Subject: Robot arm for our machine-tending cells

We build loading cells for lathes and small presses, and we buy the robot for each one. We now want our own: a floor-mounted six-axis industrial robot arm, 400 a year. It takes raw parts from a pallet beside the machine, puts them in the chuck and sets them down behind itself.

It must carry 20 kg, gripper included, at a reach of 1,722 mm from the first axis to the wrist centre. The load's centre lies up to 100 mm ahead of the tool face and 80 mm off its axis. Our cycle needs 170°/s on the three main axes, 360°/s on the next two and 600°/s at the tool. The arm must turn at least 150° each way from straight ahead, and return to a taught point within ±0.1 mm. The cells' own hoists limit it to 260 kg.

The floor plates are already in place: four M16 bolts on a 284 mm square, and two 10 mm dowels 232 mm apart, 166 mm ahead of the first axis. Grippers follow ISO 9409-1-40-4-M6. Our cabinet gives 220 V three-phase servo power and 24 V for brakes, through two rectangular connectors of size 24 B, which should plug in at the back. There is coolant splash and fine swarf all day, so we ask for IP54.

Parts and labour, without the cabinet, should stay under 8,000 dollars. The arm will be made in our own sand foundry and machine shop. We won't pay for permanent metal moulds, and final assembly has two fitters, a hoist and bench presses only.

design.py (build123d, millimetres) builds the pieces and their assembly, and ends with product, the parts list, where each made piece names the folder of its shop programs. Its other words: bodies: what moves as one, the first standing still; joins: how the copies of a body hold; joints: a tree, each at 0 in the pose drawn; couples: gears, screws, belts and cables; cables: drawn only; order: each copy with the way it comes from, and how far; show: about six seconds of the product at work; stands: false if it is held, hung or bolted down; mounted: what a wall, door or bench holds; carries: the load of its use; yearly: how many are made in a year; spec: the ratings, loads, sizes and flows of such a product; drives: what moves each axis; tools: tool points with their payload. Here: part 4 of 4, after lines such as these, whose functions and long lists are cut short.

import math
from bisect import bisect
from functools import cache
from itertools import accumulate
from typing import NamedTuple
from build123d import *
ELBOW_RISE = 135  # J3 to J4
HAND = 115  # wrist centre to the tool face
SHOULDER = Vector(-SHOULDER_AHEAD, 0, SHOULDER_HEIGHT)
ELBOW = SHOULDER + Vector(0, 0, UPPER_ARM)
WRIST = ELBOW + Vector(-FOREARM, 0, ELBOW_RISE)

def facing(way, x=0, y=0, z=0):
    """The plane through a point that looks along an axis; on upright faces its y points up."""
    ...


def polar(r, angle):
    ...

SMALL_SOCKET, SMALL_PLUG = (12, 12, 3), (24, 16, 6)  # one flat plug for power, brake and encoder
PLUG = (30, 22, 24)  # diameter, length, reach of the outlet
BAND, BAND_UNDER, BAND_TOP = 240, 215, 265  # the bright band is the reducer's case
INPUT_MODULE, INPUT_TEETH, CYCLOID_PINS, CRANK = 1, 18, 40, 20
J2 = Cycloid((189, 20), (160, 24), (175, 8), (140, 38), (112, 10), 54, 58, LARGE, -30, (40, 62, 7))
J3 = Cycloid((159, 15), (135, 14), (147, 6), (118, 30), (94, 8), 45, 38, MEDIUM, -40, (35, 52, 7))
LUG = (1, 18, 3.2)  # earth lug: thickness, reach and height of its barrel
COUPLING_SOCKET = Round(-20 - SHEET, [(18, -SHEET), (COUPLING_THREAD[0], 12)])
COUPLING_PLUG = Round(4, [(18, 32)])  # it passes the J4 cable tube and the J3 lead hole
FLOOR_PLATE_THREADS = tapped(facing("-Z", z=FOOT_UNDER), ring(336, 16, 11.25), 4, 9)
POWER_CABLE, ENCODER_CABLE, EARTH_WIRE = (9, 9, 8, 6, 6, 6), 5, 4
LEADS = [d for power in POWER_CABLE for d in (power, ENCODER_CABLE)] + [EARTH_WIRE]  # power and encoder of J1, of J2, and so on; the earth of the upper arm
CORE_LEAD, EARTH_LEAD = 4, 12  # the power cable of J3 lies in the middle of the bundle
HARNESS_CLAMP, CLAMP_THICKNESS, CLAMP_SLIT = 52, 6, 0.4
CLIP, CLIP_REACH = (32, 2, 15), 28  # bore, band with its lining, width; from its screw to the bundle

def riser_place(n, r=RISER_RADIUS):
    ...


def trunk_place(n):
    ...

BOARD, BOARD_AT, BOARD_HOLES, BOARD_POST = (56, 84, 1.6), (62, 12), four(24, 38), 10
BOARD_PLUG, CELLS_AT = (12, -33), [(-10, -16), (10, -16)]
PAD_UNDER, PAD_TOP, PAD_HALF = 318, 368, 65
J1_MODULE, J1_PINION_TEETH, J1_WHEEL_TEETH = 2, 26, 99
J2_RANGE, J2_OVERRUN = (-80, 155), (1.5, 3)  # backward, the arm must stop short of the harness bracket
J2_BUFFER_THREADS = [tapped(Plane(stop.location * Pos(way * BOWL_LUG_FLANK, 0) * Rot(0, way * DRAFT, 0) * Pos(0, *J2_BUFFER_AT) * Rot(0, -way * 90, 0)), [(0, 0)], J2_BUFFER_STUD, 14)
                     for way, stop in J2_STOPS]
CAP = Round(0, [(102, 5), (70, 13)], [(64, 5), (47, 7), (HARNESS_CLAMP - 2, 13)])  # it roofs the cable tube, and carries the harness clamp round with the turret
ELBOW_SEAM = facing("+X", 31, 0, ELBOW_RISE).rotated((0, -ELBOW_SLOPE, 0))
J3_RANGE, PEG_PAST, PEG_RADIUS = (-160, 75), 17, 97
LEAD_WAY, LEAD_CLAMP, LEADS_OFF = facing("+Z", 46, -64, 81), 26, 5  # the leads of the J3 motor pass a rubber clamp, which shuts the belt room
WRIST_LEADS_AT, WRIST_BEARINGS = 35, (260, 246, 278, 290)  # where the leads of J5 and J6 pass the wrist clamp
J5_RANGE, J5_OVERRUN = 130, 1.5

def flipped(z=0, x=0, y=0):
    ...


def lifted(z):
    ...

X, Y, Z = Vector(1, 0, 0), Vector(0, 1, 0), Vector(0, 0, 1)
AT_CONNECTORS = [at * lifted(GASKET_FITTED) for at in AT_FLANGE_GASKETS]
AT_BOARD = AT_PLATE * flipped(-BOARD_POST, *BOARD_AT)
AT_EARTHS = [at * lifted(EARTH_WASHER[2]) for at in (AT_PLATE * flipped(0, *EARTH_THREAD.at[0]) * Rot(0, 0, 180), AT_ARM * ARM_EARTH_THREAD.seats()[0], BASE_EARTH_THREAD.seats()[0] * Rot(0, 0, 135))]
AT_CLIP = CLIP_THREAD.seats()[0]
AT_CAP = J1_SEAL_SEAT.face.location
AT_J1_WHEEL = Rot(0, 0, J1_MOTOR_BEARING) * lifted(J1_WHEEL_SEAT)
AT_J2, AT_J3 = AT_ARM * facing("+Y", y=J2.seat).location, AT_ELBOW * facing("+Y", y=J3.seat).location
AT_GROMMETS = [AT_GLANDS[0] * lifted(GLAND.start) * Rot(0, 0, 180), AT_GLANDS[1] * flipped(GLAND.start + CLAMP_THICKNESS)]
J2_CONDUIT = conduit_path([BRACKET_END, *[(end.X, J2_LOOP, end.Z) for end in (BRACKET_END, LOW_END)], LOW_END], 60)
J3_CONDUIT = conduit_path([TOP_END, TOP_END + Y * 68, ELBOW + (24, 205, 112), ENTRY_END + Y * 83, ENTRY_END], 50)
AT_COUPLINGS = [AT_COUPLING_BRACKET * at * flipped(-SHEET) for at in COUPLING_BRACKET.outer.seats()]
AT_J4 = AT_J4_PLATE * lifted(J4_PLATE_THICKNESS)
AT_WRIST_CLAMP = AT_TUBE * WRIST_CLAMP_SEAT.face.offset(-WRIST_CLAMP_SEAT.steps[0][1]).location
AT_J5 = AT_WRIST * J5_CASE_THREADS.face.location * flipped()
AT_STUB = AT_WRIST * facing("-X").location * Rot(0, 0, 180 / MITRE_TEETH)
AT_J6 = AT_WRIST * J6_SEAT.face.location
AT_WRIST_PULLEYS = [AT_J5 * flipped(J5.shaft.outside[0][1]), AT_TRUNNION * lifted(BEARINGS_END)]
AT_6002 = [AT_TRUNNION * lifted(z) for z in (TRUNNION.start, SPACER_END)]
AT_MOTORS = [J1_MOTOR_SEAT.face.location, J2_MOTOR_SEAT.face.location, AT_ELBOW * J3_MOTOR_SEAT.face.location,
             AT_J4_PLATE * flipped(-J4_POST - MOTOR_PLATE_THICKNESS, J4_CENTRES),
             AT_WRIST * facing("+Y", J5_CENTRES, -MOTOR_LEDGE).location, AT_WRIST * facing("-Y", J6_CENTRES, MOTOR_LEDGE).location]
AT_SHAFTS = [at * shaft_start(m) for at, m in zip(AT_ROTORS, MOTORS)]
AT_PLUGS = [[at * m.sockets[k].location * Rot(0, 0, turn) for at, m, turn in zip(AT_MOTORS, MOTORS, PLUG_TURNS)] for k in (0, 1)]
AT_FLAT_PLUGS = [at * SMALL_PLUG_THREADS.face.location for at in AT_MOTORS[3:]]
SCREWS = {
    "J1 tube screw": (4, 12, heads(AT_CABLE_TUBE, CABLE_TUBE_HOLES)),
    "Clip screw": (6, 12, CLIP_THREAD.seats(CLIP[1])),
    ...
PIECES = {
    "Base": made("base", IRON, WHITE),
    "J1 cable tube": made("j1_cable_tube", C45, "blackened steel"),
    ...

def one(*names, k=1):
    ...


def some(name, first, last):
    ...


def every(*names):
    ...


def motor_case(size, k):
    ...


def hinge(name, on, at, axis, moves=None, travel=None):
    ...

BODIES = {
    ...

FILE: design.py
    "elbow": one("Elbow housing", "Elbow gasket", "Elbow cover", "Elbow grommet", "J3 reducer case", "J3 O-ring", "J3 lip seal", "Medium pilot O-ring", "J4 plate", "J4 reducer case", "J4 belt", "Motor plate")
    + one("Lead clamp", "Flat cable plug", "J3 conduit", "Coupling bracket") + one("Conduit gland", "Gland nut", "Conduit swivel sleeve", k=2) + one("Cable plug", "Encoder plug", k=3)
    + some("Coupling socket", 1, 4) + some("Coupling nut", 1, 4) + some("Coupling plug", 1, 4) + some("Flat plug screw", 1, 2) + some("Motor plate washer", 1, 4) + some("Plug sealing ring", 6, 7)
    + motor_case("Medium", 1) + motor_case("Small", 1) + some("J3 stop peg", 1, 2) + some("J3 buffer", 1, 2) + some("J4 dowel", 1, 2) + some("J4 standoff", 1, 4) + some("Grease plug", 6, 7)
    + some("Zero plate", 2, 3) + some("Zero plate screw", 3, 6) + some("Small motor screw", 1, 4) + some("Motor plate screw", 1, 4)
    + every("J3 case screw", "Medium motor screw", "Coupling bracket screw", "Elbow cover screw", "J4 plate screw", "J4 case screw"),
    "J3 rotor": one("Medium motor rotor", "J3 input gear") + ["Gear key-3", "Input sealing ring-2", "Input gear screw-2"],
    "J4 input": one("J4 reducer input", "J4 pulley") + every("J4 pulley screw"),
    "J4 rotor": one("Small motor rotor", "J4 drive pulley", "Drive pulley key", "Pulley washer", "Pulley screw"),
    "forearm": one("Forearm tube", "J4 reducer output", "J4 output ring", "J4 output pin", "J4 cable tube", "Wrist clamp", "Wrist fork", "J5 reducer case", "J5 O-ring", "J5 lip seal", "J5 belt", "J6 belt")
    + ["Bearing 6814 outer ring-2"] + some("Forearm washer", 1, 8) + some("Fork washer", 1, 4)
    + motor_case("Small", 2) + motor_case("Small", 3) + some("Motor plate", 2, 3) + some("Side gasket", 1, 2) + some("Side cover", 1, 2) + some("Small motor screw", 5, 12) + some("Motor plate screw", 5, 12)
    + some("Motor plate washer", 5, 12) + some("Flat cable plug", 2, 3) + some("Flat plug screw", 3, 6) + every("J4 output screw", "J4 tube screw", "Forearm screw", "Fork screw", "J5 case screw", "Side cover screw"),
    "J5 input": one("J5 reducer input", "Wrist pulley", "Wrist pulley key") + one("Pulley washer", "Pulley screw", k=4),
    "J5 rotor": one("Small motor rotor", "Drive pulley key", "Pulley washer", "Pulley screw", k=2) + ["Wrist drive pulley-1"],
    "head": one("Wrist head", "J5 reducer output", "J5 output O-ring", "Trunnion", "Trunnion O-ring", "J6 lip seal", "Wave washer", "J6 reducer case", "J6 O-ring")
    + ["Bearing 6814 inner ring-2"] + some("Bearing 6002 outer ring", 1, 2) + some("Grease plug", 8, 9) + some("Plug sealing ring", 8, 9) + every("J5 output screw", "Trunnion screw", "J6 case screw"),
    "J6 input": one("J6 reducer input", "Stub shaft", "Stub shim") + one("Mitre gear", "Mitre pin", k=2) + every("Stub shaft screw"),
    "J6 cross shaft": one("Cross shaft", "Cross shaft shim", "Bearing spacer", "Mitre gear", "Mitre pin") + some("Bearing 6002 inner ring", 1, 2) + one("Wrist pulley", "Wrist pulley key", k=2) + one("Pulley washer", "Pulley screw", k=5),
    "J6 rotor": one("Small motor rotor", "Drive pulley key", "Pulley washer", "Pulley screw", k=3) + ["Wrist drive pulley-2"],
    "flange": one("Tool flange", "J6 reducer output", "J6 output pin") + every("Tool flange screw"),
}
JOINTS = [
    hinge("J1", "base", Z * BAND_TOP, Z, "turret", (-170, 170)),
    hinge("J2", "turret", AT_J2.position, -Y, "upper arm", J2_RANGE),
    hinge("J3", "upper arm", AT_J3.position, -Y, "elbow", J3_RANGE),
    hinge("J4", "elbow", AT_J4.position, -X, "forearm", (-180, 180)),
    hinge("J5", "forearm", WRIST, -Y, "head", (-J5_RANGE, J5_RANGE)),
    hinge("J6", "head", AT_J6.position, -X, "flange", (-360, 360)),
    hinge("J1 wheel", "turret", AT_J1_WHEEL.position, Z),
    hinge("J1 rotor", "turret", AT_MOTORS[0].position, Z),
    *[hinge(f"{axis} crank {k + 1}", "upper arm", (at * crank).position, -Y) for axis, at, c in (("J2", AT_J2, J2), ("J3", AT_J3, J3)) for k, crank in enumerate(c.cranks)],
    hinge("J2 rotor", "turret", AT_MOTORS[1].position, -Y),
    hinge("J3 rotor", "elbow", AT_MOTORS[2].position, -Y),
    hinge("J4 input", "elbow", AT_J4.position, -X),
    hinge("J4 rotor", "elbow", AT_MOTORS[3].position, -X),
    hinge("J5 input", "forearm", AT_J5.position, -Y),
    hinge("J5 rotor", "forearm", AT_MOTORS[4].position, -Y),
    hinge("J6 input", "head", AT_J6.position, -X),
    hinge("J6 cross shaft", "head", AT_6002[0].position, Y),
    hinge("J6 rotor", "forearm", AT_MOTORS[5].position, Y),
]
COUPLES = [  # each is listed from the joint back to its motor, which is what drives
    {"follows": "J1 wheel", "drive": "J1", "ratio": -36.75, "between": one("J1 reducer centre gear", "J1 reducer carrier"), "unit": True},
    {"follows": "J1 rotor", "drive": "J1 wheel", "ratio": -J1_WHEEL_TEETH / J1_PINION_TEETH, "between": one("J1 pinion", "J1 gear wheel")},
    *[{"follows": f"{axis} crank {k}", "drive": axis, "ratio": way * CYCLOID_PINS, "between": [f"{axis} reducer crank gear-{k}", f"{axis} reducer case-1"], "unit": True}
      for axis, way in (("J2", -1), ("J3", 1)) for k in (1, 2, 3)],
    *[{"follows": f"{axis} rotor", "drive": f"{axis} crank 1", "ratio": -c.ratio / CYCLOID_PINS, "between": one(f"{axis} input gear", f"{axis} reducer crank gear"), "planet": True}
      for axis, c in (("J2", J2), ("J3", J3))],  # the input gear meshes with all three crank gears
    *[{"follows": f"{axis} input", "drive": axis, "ratio": -ratio, "between": one(f"{axis} reducer input", f"{axis} reducer output"), "unit": True} for axis, ratio in (("J4", 80), ("J5", 80), ("J6", 50))],
    {"follows": "J4 rotor", "drive": "J4 input", "between": one("J4 drive pulley", "J4 pulley"), "belt": "J4 belt-1"},
    {"follows": "J5 rotor", "drive": "J5 input", "between": one("Wrist drive pulley", "Wrist pulley"), "belt": "J5 belt-1"},
    {"follows": "J6 cross shaft", "drive": "J6 input", "ratio": -1, "between": some("Mitre gear", 1, 2)},
    {"follows": "J6 rotor", "drive": "J6 cross shaft", "between": one("Wrist drive pulley", "Wrist pulley", k=2), "belt": "J6 belt-1"},  # the rotor also turns once for each turn of J5, which the controller adds
]

PRESSED = [("Bearing 6814 inner ring-1", "J1 reducer centre gear-1"), ("Bearing 6814 inner ring-2", "Trunnion-1"),
           ("J1 lip seal-1", "Turret-1"), ("J2 lip seal-1", "Turret-1"), ("J3 lip seal-1", "Elbow housing-1"), ("J5 lip seal-1", "Wrist fork-1"), ("J6 lip seal-1", "Trunnion-1"), ("J1 buffer-1", "J1 stop block-1"),
           ("Harness clamp-1", "J1 cap-1"), ("Lead clamp-1", "Elbow housing-1"), ("Wrist clamp-1", "Forearm tube-1"), ("Grommet-1", "Conduit gland-1"), ("Elbow grommet-1", "Conduit gland-2"),
           ("Mitre pin-1", "Cross shaft-1"), ("Mitre pin-2", "Stub shaft-1"), ("J4 output pin-1", "J4 output ring-1"), ("J6 output pin-1", "J6 reducer output-1"),
           *[(f"{name}-{k}", f"{seat}-1") for k in (1, 2) for name, seat in (("J4 dowel", "Elbow housing"), ("J3 stop peg", "Elbow housing"), ("Bearing 6002 inner ring", "Cross shaft"))],
           *[(f"J3 buffer-{k}", f"J3 stop peg-{k}") for k in (1, 2)], *[(f"J{k + 1} conduit-1", f"Conduit {end}-{k}") for k in (1, 2) for end in ("gland", "swivel sleeve")]]


# ---------------------------------------------------------------- Order of assembly
def put(copies, way=None, travel=40):
    return {"put": [copies] if isinstance(copies, str) else copies} | ({"from": [round(v, 5) for v in way], "travel": travel} if way else {})


def drive(name, first=1, last=None):
    _, length, places = SCREWS[name]
    return put(some(name, first, last or len(places)), Plane(places[first - 1]).z_dir, length + 12)


def drive_beside_tube(joint):
    """Each washer and screw comes in from the side, and then goes along the tube."""
    _, length, places = SCREWS[f"{joint} screw"]
    return [{"put": [f"{joint} {part}-{k + 1}"], "path": [list(Plane(at).z_dir * (length + 12)), [0, 2 * at.position.Y, 2 * (at.position.Z - WRIST.Z)]]} for k, at in enumerate(places) for part in ("washer", "screw")]


def through_the_seam(copies, *moves):
    """They come in through the elbow's rear opening; the moves lead from their place toward it."""
    return put(copies) | {"path": [list(move) for move in (*moves, X * 250)]}


def stretch(copy):
    return {"put": [copy], "in_place": "opened"}  # an O-ring stays closed, and is stretched over its pilot


def aside(name, steps, way, travel):
    return [{"group": name, "steps": steps}, put("@" + name, way, travel)]


def keyed_motor(size, k, axis, key, wheel):
    shaft = Plane(AT_SHAFTS[axis - 1])
    return [put(motor_case(size, k) + [f"{size} motor rotor-{k}"]), put(key, shaft.x_dir, 15), put(wheel, shaft.z_dir)]


def small_motor(k, pulley):
    out = Plane(AT_SHAFTS[k + 2]).z_dir
    motor, key, wheel = keyed_motor("Small", k, k + 3, f"Drive pulley key-{k}", pulley)
    return [motor, put(f"Motor plate-{k}", out), drive("Small motor screw", 4 * k - 3, 4 * k), key, wheel, put(f"Pulley washer-{k}", out), put(f"Pulley screw-{k}", out),
            put(f"Flat cable plug-{k}", Plane(AT_FLAT_PLUGS[k - 1]).z_dir), drive("Flat plug screw", 2 * k - 1, 2 * k)]


def drive_on(washer, name, first, last):
    return [put(some(washer, first, last), Plane(SCREWS[name][2][first - 1]).z_dir, 20), drive(name, first, last)]


def grease_plugs(first, last):
    return drive_on("Plug sealing ring", "Grease plug", first, last)


def plate_screws(k):
    return drive_on("Motor plate washer", "Motor plate screw", 4 * k - 3, 4 * k)


def earth_bond(k):
    stack = (f"Earth lock washer-{2 * k - 1}", f"Earth lug-{k}", f"Earth lock washer-{2 * k}")
    return [*[put(copy, Plane(AT_EARTHS[k - 1]).z_dir) for copy in stack], drive("Earth screw", k, k)]


def wrist_belt(k):
    """The belt goes over the motor's pulley with the motor slid in, and the driven pulley goes into its loop."""
    shaft = Plane(AT_WRIST_PULLEYS[k - 1])
    return [put(f"Wrist pulley key-{k}", shaft.x_dir, 15), *[put(copy, shaft.z_dir, 25) for copy in (f"J{k + 4} belt-1", f"Wrist pulley-{k}", f"Pulley washer-{k + 3}", f"Pulley screw-{k + 3}")]]


def bearing(size, k):
    return one(f"Bearing {size} outer ring", f"Bearing {size} inner ring", k=k)


def hub_cover(k):
    steps = [put(f"J{k + 1} hub cover-1"), put(one("Conduit swivel body", "Conduit swivel sleeve", k=k), Y), put(f"Gland nut-{k + 2}", -Y)]
    return [put(f"J{k + 1} hub gasket-1", Y), *aside(f"J{k + 1} hub", steps, Y, 30), drive("Hub cover screw", 6 * k - 5, 6 * k), put(f"J{k + 1} conduit-1", Y)]


def cycloid_unit(axis):
    return [put(one(f"{axis} reducer case", f"{axis} reducer carrier") + some(f"{axis} reducer crank gear", 1, 3)), stretch(f"{axis} O-ring-1")]


def wave_unit(axis):
    return one(*(f"{axis} reducer {part}" for part in ("case", "output", "input")))


# The leads of J3 to J6 go in with their motors, and their slim coupling plugs are passed through the lead hole and the J4 cable tube into the elbow.
# The trunk comes with the connector plate. It is fed up the J1 tube, one plug after the other, and then through each cap, gland, conduit and hub cover before that is fastened; clamps and grommets are slit.
# Each belt is tensioned as its motor plate's screws are tightened. The gears are filled before their upper grease plugs are tightened.
# Plate, reducer and output ring of J4, both ends of the forearm tube, the trunnion's shoulder and the floor gasket are bedded in flange sealant.
ORDER = [
    put("Base-1"), put(one("J1 tube O-ring", "J1 carrier O-ring"), Z), put("J1 cable tube-1", Z), drive("J1 tube screw"), *grease_plugs(1, 1),
    put("J1 stop block-1", Z), put("J1 buffer-1", Z), put("J1 stop screw-1", X, 20),
    *aside("turret", [
        put("Turret-1"), put("J1 lip seal-1", Z), put("J1 ring-1", -Z),
        *aside("J1 reducer", [put(one("J1 reducer case", "J1 reducer carrier", "J1 reducer centre gear")), stretch("J1 O-ring-1"), put("J1 gear wheel-1", Z), drive("J1 wheel screw"), put(bearing(6814, 1), Z)], -Z, 110),
        drive("J1 case screw"), put("J1 dog-1", -Z), drive("J1 dog screw"), *grease_plugs(2, 2), *grease_plugs(3, 3)], Z, 180),
    drive("J1 carrier screw"),
    put("J2 lip seal-1", -Y, 110), *grease_plugs(4, 5), *[put(f"J2 buffer-{k + 1}", h.face.z_dir, 25) for k, h in enumerate(J2_BUFFER_THREADS)],
    *aside("J2 reducer", cycloid_unit("J2"), Y, 80), drive("J2 case screw"),
    *aside("J2 motor", [*keyed_motor("Large", 2, 2, "Gear key-2", "J2 input gear-1"), *drive_on("Input sealing ring", "Input gear screw", 1, 1), stretch("Large pilot O-ring-2")], -Y, 150), drive("Large motor screw", 5, 8),
    *aside("J1 motor", [*keyed_motor("Large", 1, 1, "Gear key-1", "J1 pinion-1"), put("Pinion washer-1", -Z), drive("J1 pinion screw"), stretch("Large pilot O-ring-1")], Z, 60), drive("Large motor screw", 1, 4),
    put("Harness bracket-1", Z), drive("Bracket screw"),
    put("Upper arm-1", Y, 60), drive("J2 output screw"), put("Zero plate-1", -Y), drive("Zero plate screw", 1, 2),
    *aside("elbow", [
        put("Elbow housing-1"), put("J3 lip seal-1", -Y, 120), *grease_plugs(6, 7),
        *[step for k in (1, 2) for step in aside(f"J3 stop {k}", [put(f"J3 stop peg-{k}"), put(f"J3 buffer-{k}", -Y, 50)], Y, 40)],
        *aside("J3 reducer", cycloid_unit("J3"), Y, 70), drive("J3 case screw"), put("Zero plate-2", -Z), drive("Zero plate screw", 3, 4),
        put("Conduit gland-2", Y), through_the_seam("Gland nut-2", -Y * 65, Z * 20), put(some("J4 dowel", 1, 2), -X), put("Coupling bracket-1", Z, 120), drive("Coupling bracket screw")], -Y, 50),
    drive("J3 output screw"),
    *aside("J3 motor", [*keyed_motor("Medium", 1, 3, "Gear key-3", "J3 input gear-1"), *drive_on("Input sealing ring", "Input gear screw", 2, 2), stretch("Medium pilot O-ring-1")], -Y, 160), drive("Medium motor screw"),
    *aside("J4 drive", [
        put("J4 plate-1"), put(some("J4 standoff", 1, 4), X), put("Zero plate-3", -X), drive("Zero plate screw", 5, 6), put(wave_unit("J4"), -X), drive("J4 case screw"),
        put("J4 pulley-1", X), drive("J4 pulley screw"), put("J4 belt-1", X), *aside("J4 motor", small_motor(1, "J4 drive pulley-1"), X, 40), *plate_screws(1)], -X, 170),
    drive("J4 plate screw"),
    *aside("J4 output", [put("J4 output ring-1"), put("J4 output pin-1", X)], -X, 40), drive("J4 output screw"), put("J4 cable tube-1", -X, 140), drive("J4 tube screw"),
    *aside("wrist", [
        put("Wrist fork-1"), *aside("head", [put("Wrist head-1"), put("J5 output O-ring-1", -Y), *grease_plugs(8, 9)], -X, 130),
        *aside("J5 reducer", [put(wave_unit("J5")), stretch("J5 O-ring-1")], -Y, 50), drive("J5 case screw"), drive("J5 output screw"), put("J5 lip seal-1", Y),
        *aside("trunnion", [
            put("Trunnion-1"), put(bearing(6814, 2), -Y), stretch("Trunnion O-ring-1"), put("J6 lip seal-1", Y),
            *aside("cross shaft", [put("Cross shaft-1"), put("Cross shaft shim-1", Y, 60), put(bearing(6002, 1), Y, 60), put("Mitre gear-1", -Y), put("Mitre pin-1", X)], -Y, 60),
            put("Bearing spacer-1", Y, 50), put("Wave washer-1", Y), put(bearing(6002, 2), Y)], Y, 70),
        drive("Trunnion screw"),
        *aside("J6 reducer", [put(wave_unit("J6")), stretch("J6 O-ring-1"), put("Stub shim-1", X), put("Stub shaft-1", X), drive("Stub shaft screw"), put("Mitre gear-2", X), put("Mitre pin-2", Plane(AT_STUB).x_dir)], -X, 80),
        drive("J6 case screw"), put("J6 output pin-1", -X), put("Tool flange-1", -X), drive("Tool flange screw"),
        *aside("J5 motor", small_motor(2, "Wrist drive pulley-1"), -Y, 140), *wrist_belt(1), *plate_screws(2),
        *aside("J6 motor", small_motor(3, "Wrist drive pulley-2"), Y, 140), *wrist_belt(2), *plate_screws(3),
        *aside("forearm", [put("Forearm tube-1"), put("Wrist clamp-1", -X)], X, 40), *drive_beside_tube("Fork")], -X, 40),
    *drive_beside_tube("Forearm"),
    put("Side gasket-1", -Y), put("Side cover-1", -Y), drive("Side cover screw", 1, 8), put("Side gasket-2", Y), put("Side cover-2", Y), drive("Side cover screw", 9, 16),
    put("Connector gasket-1", X),
    *aside("connector plate", [
        put("Connector plate-1"), *earth_bond(1), put(some("Flange gasket", 1, 2), X), put(one("Main connector", "Signal connector"), X), drive("Connector screw"),
        put(some("Board standoff", 1, 4), -X), put("Battery board-1", -X), drive("Board screw")], X, 60),
    drive("Connector plate screw"), *earth_bond(3), put("Harness clip-1", -Z, 60), drive("Clip screw"),
    put("J1 cap-1", Z, 20), drive("J1 cap screw"), put("Harness clamp-1", Z, 20),
    put("Conduit gland-1", Y), put("Gland nut-1", -Y, 20), put("Grommet-1", -Y, 15), *earth_bond(2), *hub_cover(1), *hub_cover(2), through_the_seam("Elbow grommet-1", -Y * 50, Z * 45),
    through_the_seam(some("Coupling socket", 1, 4), -X * 20, Z * 55), put(some("Coupling nut", 1, 4), X, 20), put(some("Coupling plug", 1, 4), X, 20),
    *[put(f"{name}-{k + 1}", Plane(at).z_dir, 15) for name, places in zip(("Cable plug", "Encoder plug"), AT_PLUGS) for k, at in enumerate(places)],
    put("Lead clamp-1", Z, 20), put("Elbow gasket-1", ELBOW_SEAM.z_dir), put("Elbow cover-1", ELBOW_SEAM.z_dir), drive("Elbow cover screw"),
    put("Floor gasket-1", -Z), put("Floor plate-1", -Z), put(some("Floor plate screw", 1, len(FLOOR_PLATE_THREADS.at)), -Z, 20),
]


# ---------------------------------------------------------------- Harness
# Rails, all from the cabinet through the two connectors on the base (its breakers guard each rail; its two-channel stop circuit lets the motors brake the arm, then drops the brakes and cuts the amplifiers):
#   servo power, 220 V three-phase from six amplifiers: J1, J2 13 A (30 A for 3 s); J3 8 A (24 A); J4, J5, J6 2.8 A (8.4 A); Main connector-1, two contacts a phase for J1 to J3
#   brakes, 24 V DC from the cabinet's brake outputs: J1, J2 0.9 A; J3 0.7 A; J4, J5, J6 0.3 A; one pair in each power cable
#   encoders, 5 V DC 0.15 A each from their amplifiers, with the serial pair and the backup pair; Signal connector-1
#   encoder backup, 3.4 V 0.3 mA from the two 2.6 Ah cells of the Battery board (two years without power), joined to the six backup pairs at Signal connector-1
#   protective earth, Main connector-1 to Earth lug-1 on the connector plate, -2 in the upper arm and -3 in the base; one core in each power cable earths its motor and that link
# Cables 1 to 12 are power and encoder of J1, of J2, and so on. Those of J1 and J2 end in Cable plug and Encoder plug-1 and -2, the others in Coupling socket-1 to -4 in the elbow.
# Cables 13 to 20 run on from Coupling plug-1 to -4, to Cable plug-3 and Encoder plug-3 on J3, and to Flat cable plug-1 to -3 on J4 to J6.
# All are torsion cable for 360 degrees a metre. J1 winds up the spiral between the clip and the turret's clamp, 0.9 m. From the bracket to the elbow, 1.55 m, the cables lie loose,
# and the conduits turn in their swivels, so that J2 and J3 share this whole length. J4 winds up the coil between the couplings and the wrist clamp, 0.7 m.
SPIRAL_BUNDLE, J4_BUNDLE = 11.5, 5.5  # radii on which the cables lie
SPIRAL = [(60, 15, 100), (98, -45, 80), (116, -105, 66), (128, -165, 52), (128, -225, 40)]  # radius, bearing, height
COIL = ((14, 27, 32, 33, 34), 298, 38)  # in the forearm tube: radii, start, advance in a quarter turn
CAP_TOP = PAD_TOP + CAP.end


def through(body, at, *heights):
    return [(body, (at * lifted(z)).position, Plane(at).z_dir) for z in heights]


def along(body, path):
    return [(body, path @ (k / 8), path % (k / 8)) for k in range(9)]


def backward(route):
    return [(body, at, -way) for body, at, way in route[::-1]]


def strand(route, start, r, angle):
    """One cable of a bundle, which keeps round the bends the place that it has at the start."""
    off, last, points = (start * Pos(*polar(r, angle))).position - start.position, route[0][2], []
    for body, at, way in route:
        if last.cross(way).length > 1e-6:
            off = off.rotate(Axis((0, 0, 0), last.cross(way)), last.get_angle(way))
        points.append((body, at + off, way))
        last = way
    return points


DOWN_THE_BASE = [("base", Z * 200, -Z), ("base", Z * 172, -Z),
                 *[("base", Vector(*polar(r, a), z), Vector(*polar(1, a - min(0.72 * r, 90)), -z / 400)) for r, a, z in SPIRAL],
                 *through("base", AT_CLIP * facing("+Y", -CLIP_REACH, 0, CLIP[0] / 2 + CLIP[1]).location, -8, 8)]
INTO_THE_ARM = through("turret", AT_GROMMETS[0], -4) + along("turret", J2_CONDUIT) + [("upper arm", SHOULDER + Y * 172, -Y)]
UP_THE_ARM = [("upper arm", SHOULDER + (0, 139, 35), Z), ("upper arm", SHOULDER + (0, 134, 330), Z)]
OUT_OF_THE_ARM = [("upper arm", ELBOW + (0, 105, -90), Z), ("upper arm", ELBOW + (0, 101, -32), Z), ("upper arm", ELBOW + Y * 131, Y), *along("elbow", J3_CONDUIT), *through("elbow", AT_GROMMETS[1], CLAMP_THICKNESS + 2)]


def connector_back(k, x, y):
    return (AT_CONNECTORS[k] * Pos(x, y, -22)).position


def to_turret(n):
    """Lead n from its connector, with slack for the connector plate to come out, through the clip and the J1 tube to the top of the cap."""
    contact = connector_back(0, -10, 45) if n == EARTH_LEAD else connector_back(n % 2, 0, 14 * (n // 2) - 38)
    slack = ("base", Vector(128 + 12 * (n % 2), 20 + 32 * (n % 2), 12 + 0.6 * contact.Z), Vector(-0.1, 1, -0.2))
    return [("base", contact, -X), slack, *backward(strand(DOWN_THE_BASE, Pos(), *riser_place(n, SPIRAL_BUNDLE))), *strand(through("turret", AT_CAP, 0, CAP.end), AT_CAP, *riser_place(n))]


def to_arm(n, more=()):
    arch = strand([("turret", Z * CAP_TOP, Z), ("turret", Vector(0, 44, CAP_TOP + 37), Y)], AT_CAP, *riser_place(n, 13))
    return to_turret(n) + arch[1:] + strand([*INTO_THE_ARM, *more], AT_GROMMETS[0], *trunk_place(n))


def plug_end(body, n):
    outlet = Plane(AT_PLUGS[n % 2][n // 2] * Pos(PLUG[2], 0, PLUG[1] - 7))
    return body, outlet.origin, -outlet.x_dir


def coupling_end(n, z):
    return "elbow", (AT_COUPLINGS[n // 2 - 2] * lifted(z)).position + Y * (3 - 7 * (n % 2)), X


def trunk_route(n):
    """Lead n from the base to its motor on the turret, or to its coupling."""
    k = n % 2
    if n < 2:
        return to_turret(n) + [("turret", Vector(-52 + 2 * k, -50, 428 + 10 * k), Vector(-0.7 + 0.2 * k, -0.8, 0.4)), ("turret", Vector(-60 + 2 * k, -160, 462 + 56 * k), Vector(0, -0.8, 0.4 + 0.7 * k)), plug_end("turret", n)]
    if n < CORE_LEAD:
        return to_turret(n) + [("turret", Vector(-48 + 8 * k, -24 - 16 * k, 414 - 12 * k), Vector(-0.7, -0.7, 0)), ("turret", Vector(-84 + 6 * k, -100, 398), Vector(-0.5, -0.85, -0.1)), plug_end("turret", n)]
    return to_arm(n, UP_THE_ARM) + backward(strand(backward(OUT_OF_THE_ARM), AT_GROMMETS[1], *trunk_place(n))) + [coupling_end(n, COUPLING_SOCKET.start)]


def motor_route(n):
    """Lead n from its coupling to its motor."""
    axis, k = n // 2 + 1, n % 2
    start = coupling_end(n, COUPLING_PLUG.end)
    if axis == 3:
        hole = ELBOW + LEAD_WAY.origin + Y * LEADS_OFF * (1 - 2 * k)
        return [start, ("elbow", hole + (4 - 8 * k, 32 + 6 * k, 36 + 6 * k), -Y), ("elbow", hole + Z * 6, -Z), ("elbow", hole - Z * 7, -Z),
                ("elbow", hole + (11, -12, -55), Vector(0.15, -0.6, -1)), ("elbow", ELBOW + (52 + 4 * k, -112 - 48 * k, -48), Vector(-0.35 + 0.2 * k, -0.7 - 0.3 * k, -0.8 + 0.3 * k)), plug_end("elbow", n)]
    outlet = lambda x: (AT_FLAT_PLUGS[axis - 4] * Pos(x, 8 * k - 4, 3.5)).position
    if axis == 4:
        return [start, ("elbow", start[1] + (26, -5, 28), Z), ("elbow", start[1] + (-8, -8, 60), -X), ("elbow", outlet(-SMALL_PLUG[0] / 2), -Y)]
    side = 1 if axis == 5 else -1
    bore = ELBOW + Z * ELBOW_RISE + Vector(0, *polar(J4_BUNDLE, 270 + side * (45 + 90 * k)))
    radii, first, advance = COIL
    coil = [("forearm", ELBOW + (-first - advance * j, 0, ELBOW_RISE) + Vector(0, *polar(r, a)), Vector(-advance, *polar(r * math.pi / 2, a + 55 + r)))
            for j, r in enumerate(radii) for a in [230 + 90 * j + side * (8 + 14 * k)]]
    clamp = backward(through("forearm", AT_WRIST_CLAMP * flipped(0, *polar(WRIST_LEADS_AT, WRIST_BEARINGS[n - 8])), -CLAMP_THICKNESS, 0))
    return [start, ("elbow", start[1] + (22, 3, 22), Z), ("elbow", start[1] + (0, 6, 44), -X), ("elbow", bore - X * 122, -X), ("forearm", bore - X * 258, -X), *coil, *clamp,
            ("forearm", outlet(-side * SMALL_PLUG[0] / 2), -X)]


def lug_end(body, k):
    return body, (AT_EARTHS[k] * Pos(0, *LUG[1:])).position, -Plane(AT_EARTHS[k]).y_dir


def cable(d, points, finish="black rubber"):
    return {"d": d, "finish": finish, "through": [[body, [round(v, 1) for v in at], [round(v, 3) for v in way.normalized()]] for body, at, way in points]}


CABLES = [
    *[cable(LEADS[n], trunk_route(n)) for n in range(EARTH_LEAD)],
    *[cable(LEADS[n], motor_route(n)) for n in range(CORE_LEAD, EARTH_LEAD)],
    cable(3, [("base", (AT_BOARD * Pos(*BOARD_PLUG, BOARD[2])).position, -X), ("base", connector_back(1, 40, 44) - X * 28, -Y), ("base", connector_back(1, 10, 44), X)], "red rubber"),
    cable(EARTH_WIRE, [("base", connector_back(0, 10, 45), -X), ("base", connector_back(0, 23, 22) - X * 32, Vector(0, 0.5, -0.86)), ("base", connector_back(0, 35, 0) - X * 8, X), lug_end("base", 0)], "green rubber"),
    cable(EARTH_WIRE, [*to_arm(EARTH_LEAD), lug_end("upper arm", 1)], "green rubber"),
    cable(EARTH_WIRE, [("base", connector_back(0, 0, 45), -X), ("base", connector_back(0, -12, -45) - X * 75, Vector(-1, 0, -0.5)), lug_end("base", 2)], "green rubber"),
]

product = {
    "name": "Six-axis industrial robot arm, 20 kg at 1,722 mm",
    "yearly": 400,
    "pieces": PIECES,
    "bodies": BODIES,
    "joins": [[a, b, "press"] for a, b in PRESSED],
    "joints": JOINTS,
    "couples": COUPLES,
    "drives": [  # the amplifiers limit J1 to J3 to three quarters of their peak, which spares J4's output bearing
        {"joint": "J1", "by": one("Large motor stator", "Large motor rotor"), "rated": 980, "peak": 1838, "speed": 170, "brake": True},
        {"joint": "J2", "by": one("Large motor stator", "Large motor rotor", k=2), "rated": 980, "peak": 1875, "speed": 170, "brake": True},
        {"joint": "J3", "by": one("Medium motor stator", "Medium motor rotor"), "rated": 400, "peak": 772, "speed": 170, "brake": True},
        {"joint": "J4", "by": one("Small motor stator", "Small motor rotor"), "rated": 63, "peak": 137, "speed": 360, "brake": True},
        {"joint": "J5", "by": one("Small motor stator", "Small motor rotor", k=2), "rated": 63, "peak": 137, "speed": 360, "brake": True},
        {"joint": "J6", "by": one("Small motor stator", "Small motor rotor", k=3), "rated": 25, "peak": 56, "speed": 600, "brake": True, "with": "J5"},
    ],
    "tools": [{"on": "Tool flange-1", "at": list(WRIST - X * HAND), "payload_kg": 20}],
    "cables": CABLES,
    "order": ORDER,
    "show": [
        {"move": {"J1": 50, "J2": 40, "J3": 5, "J5": 45, "J6": 90}, "seconds": 1.3},
        {"move": {"J1": 10, "J2": 0, "J3": -25, "J4": 90, "J5": -60, "J6": -90}, "seconds": 1.4},
        {"move": {"J1": -70, "J2": 50, "J3": -20, "J4": 0, "J5": 60, "J6": -280}, "seconds": 1.6},
        {"move": {"J1": 0, "J2": 0, "J3": 0, "J4": 0, "J5": 0, "J6": 0}, "seconds": 1.7},
    ],
    "carries": [{"on": ["Tool flange-1"], "newtons": 196}],
    "stands": False,
    "mounted": ["Base-1"],
    "spec": {"grams": 230000, "volts": 220, "mates": [["Tool flange-1", "PCD 40"]]},
}
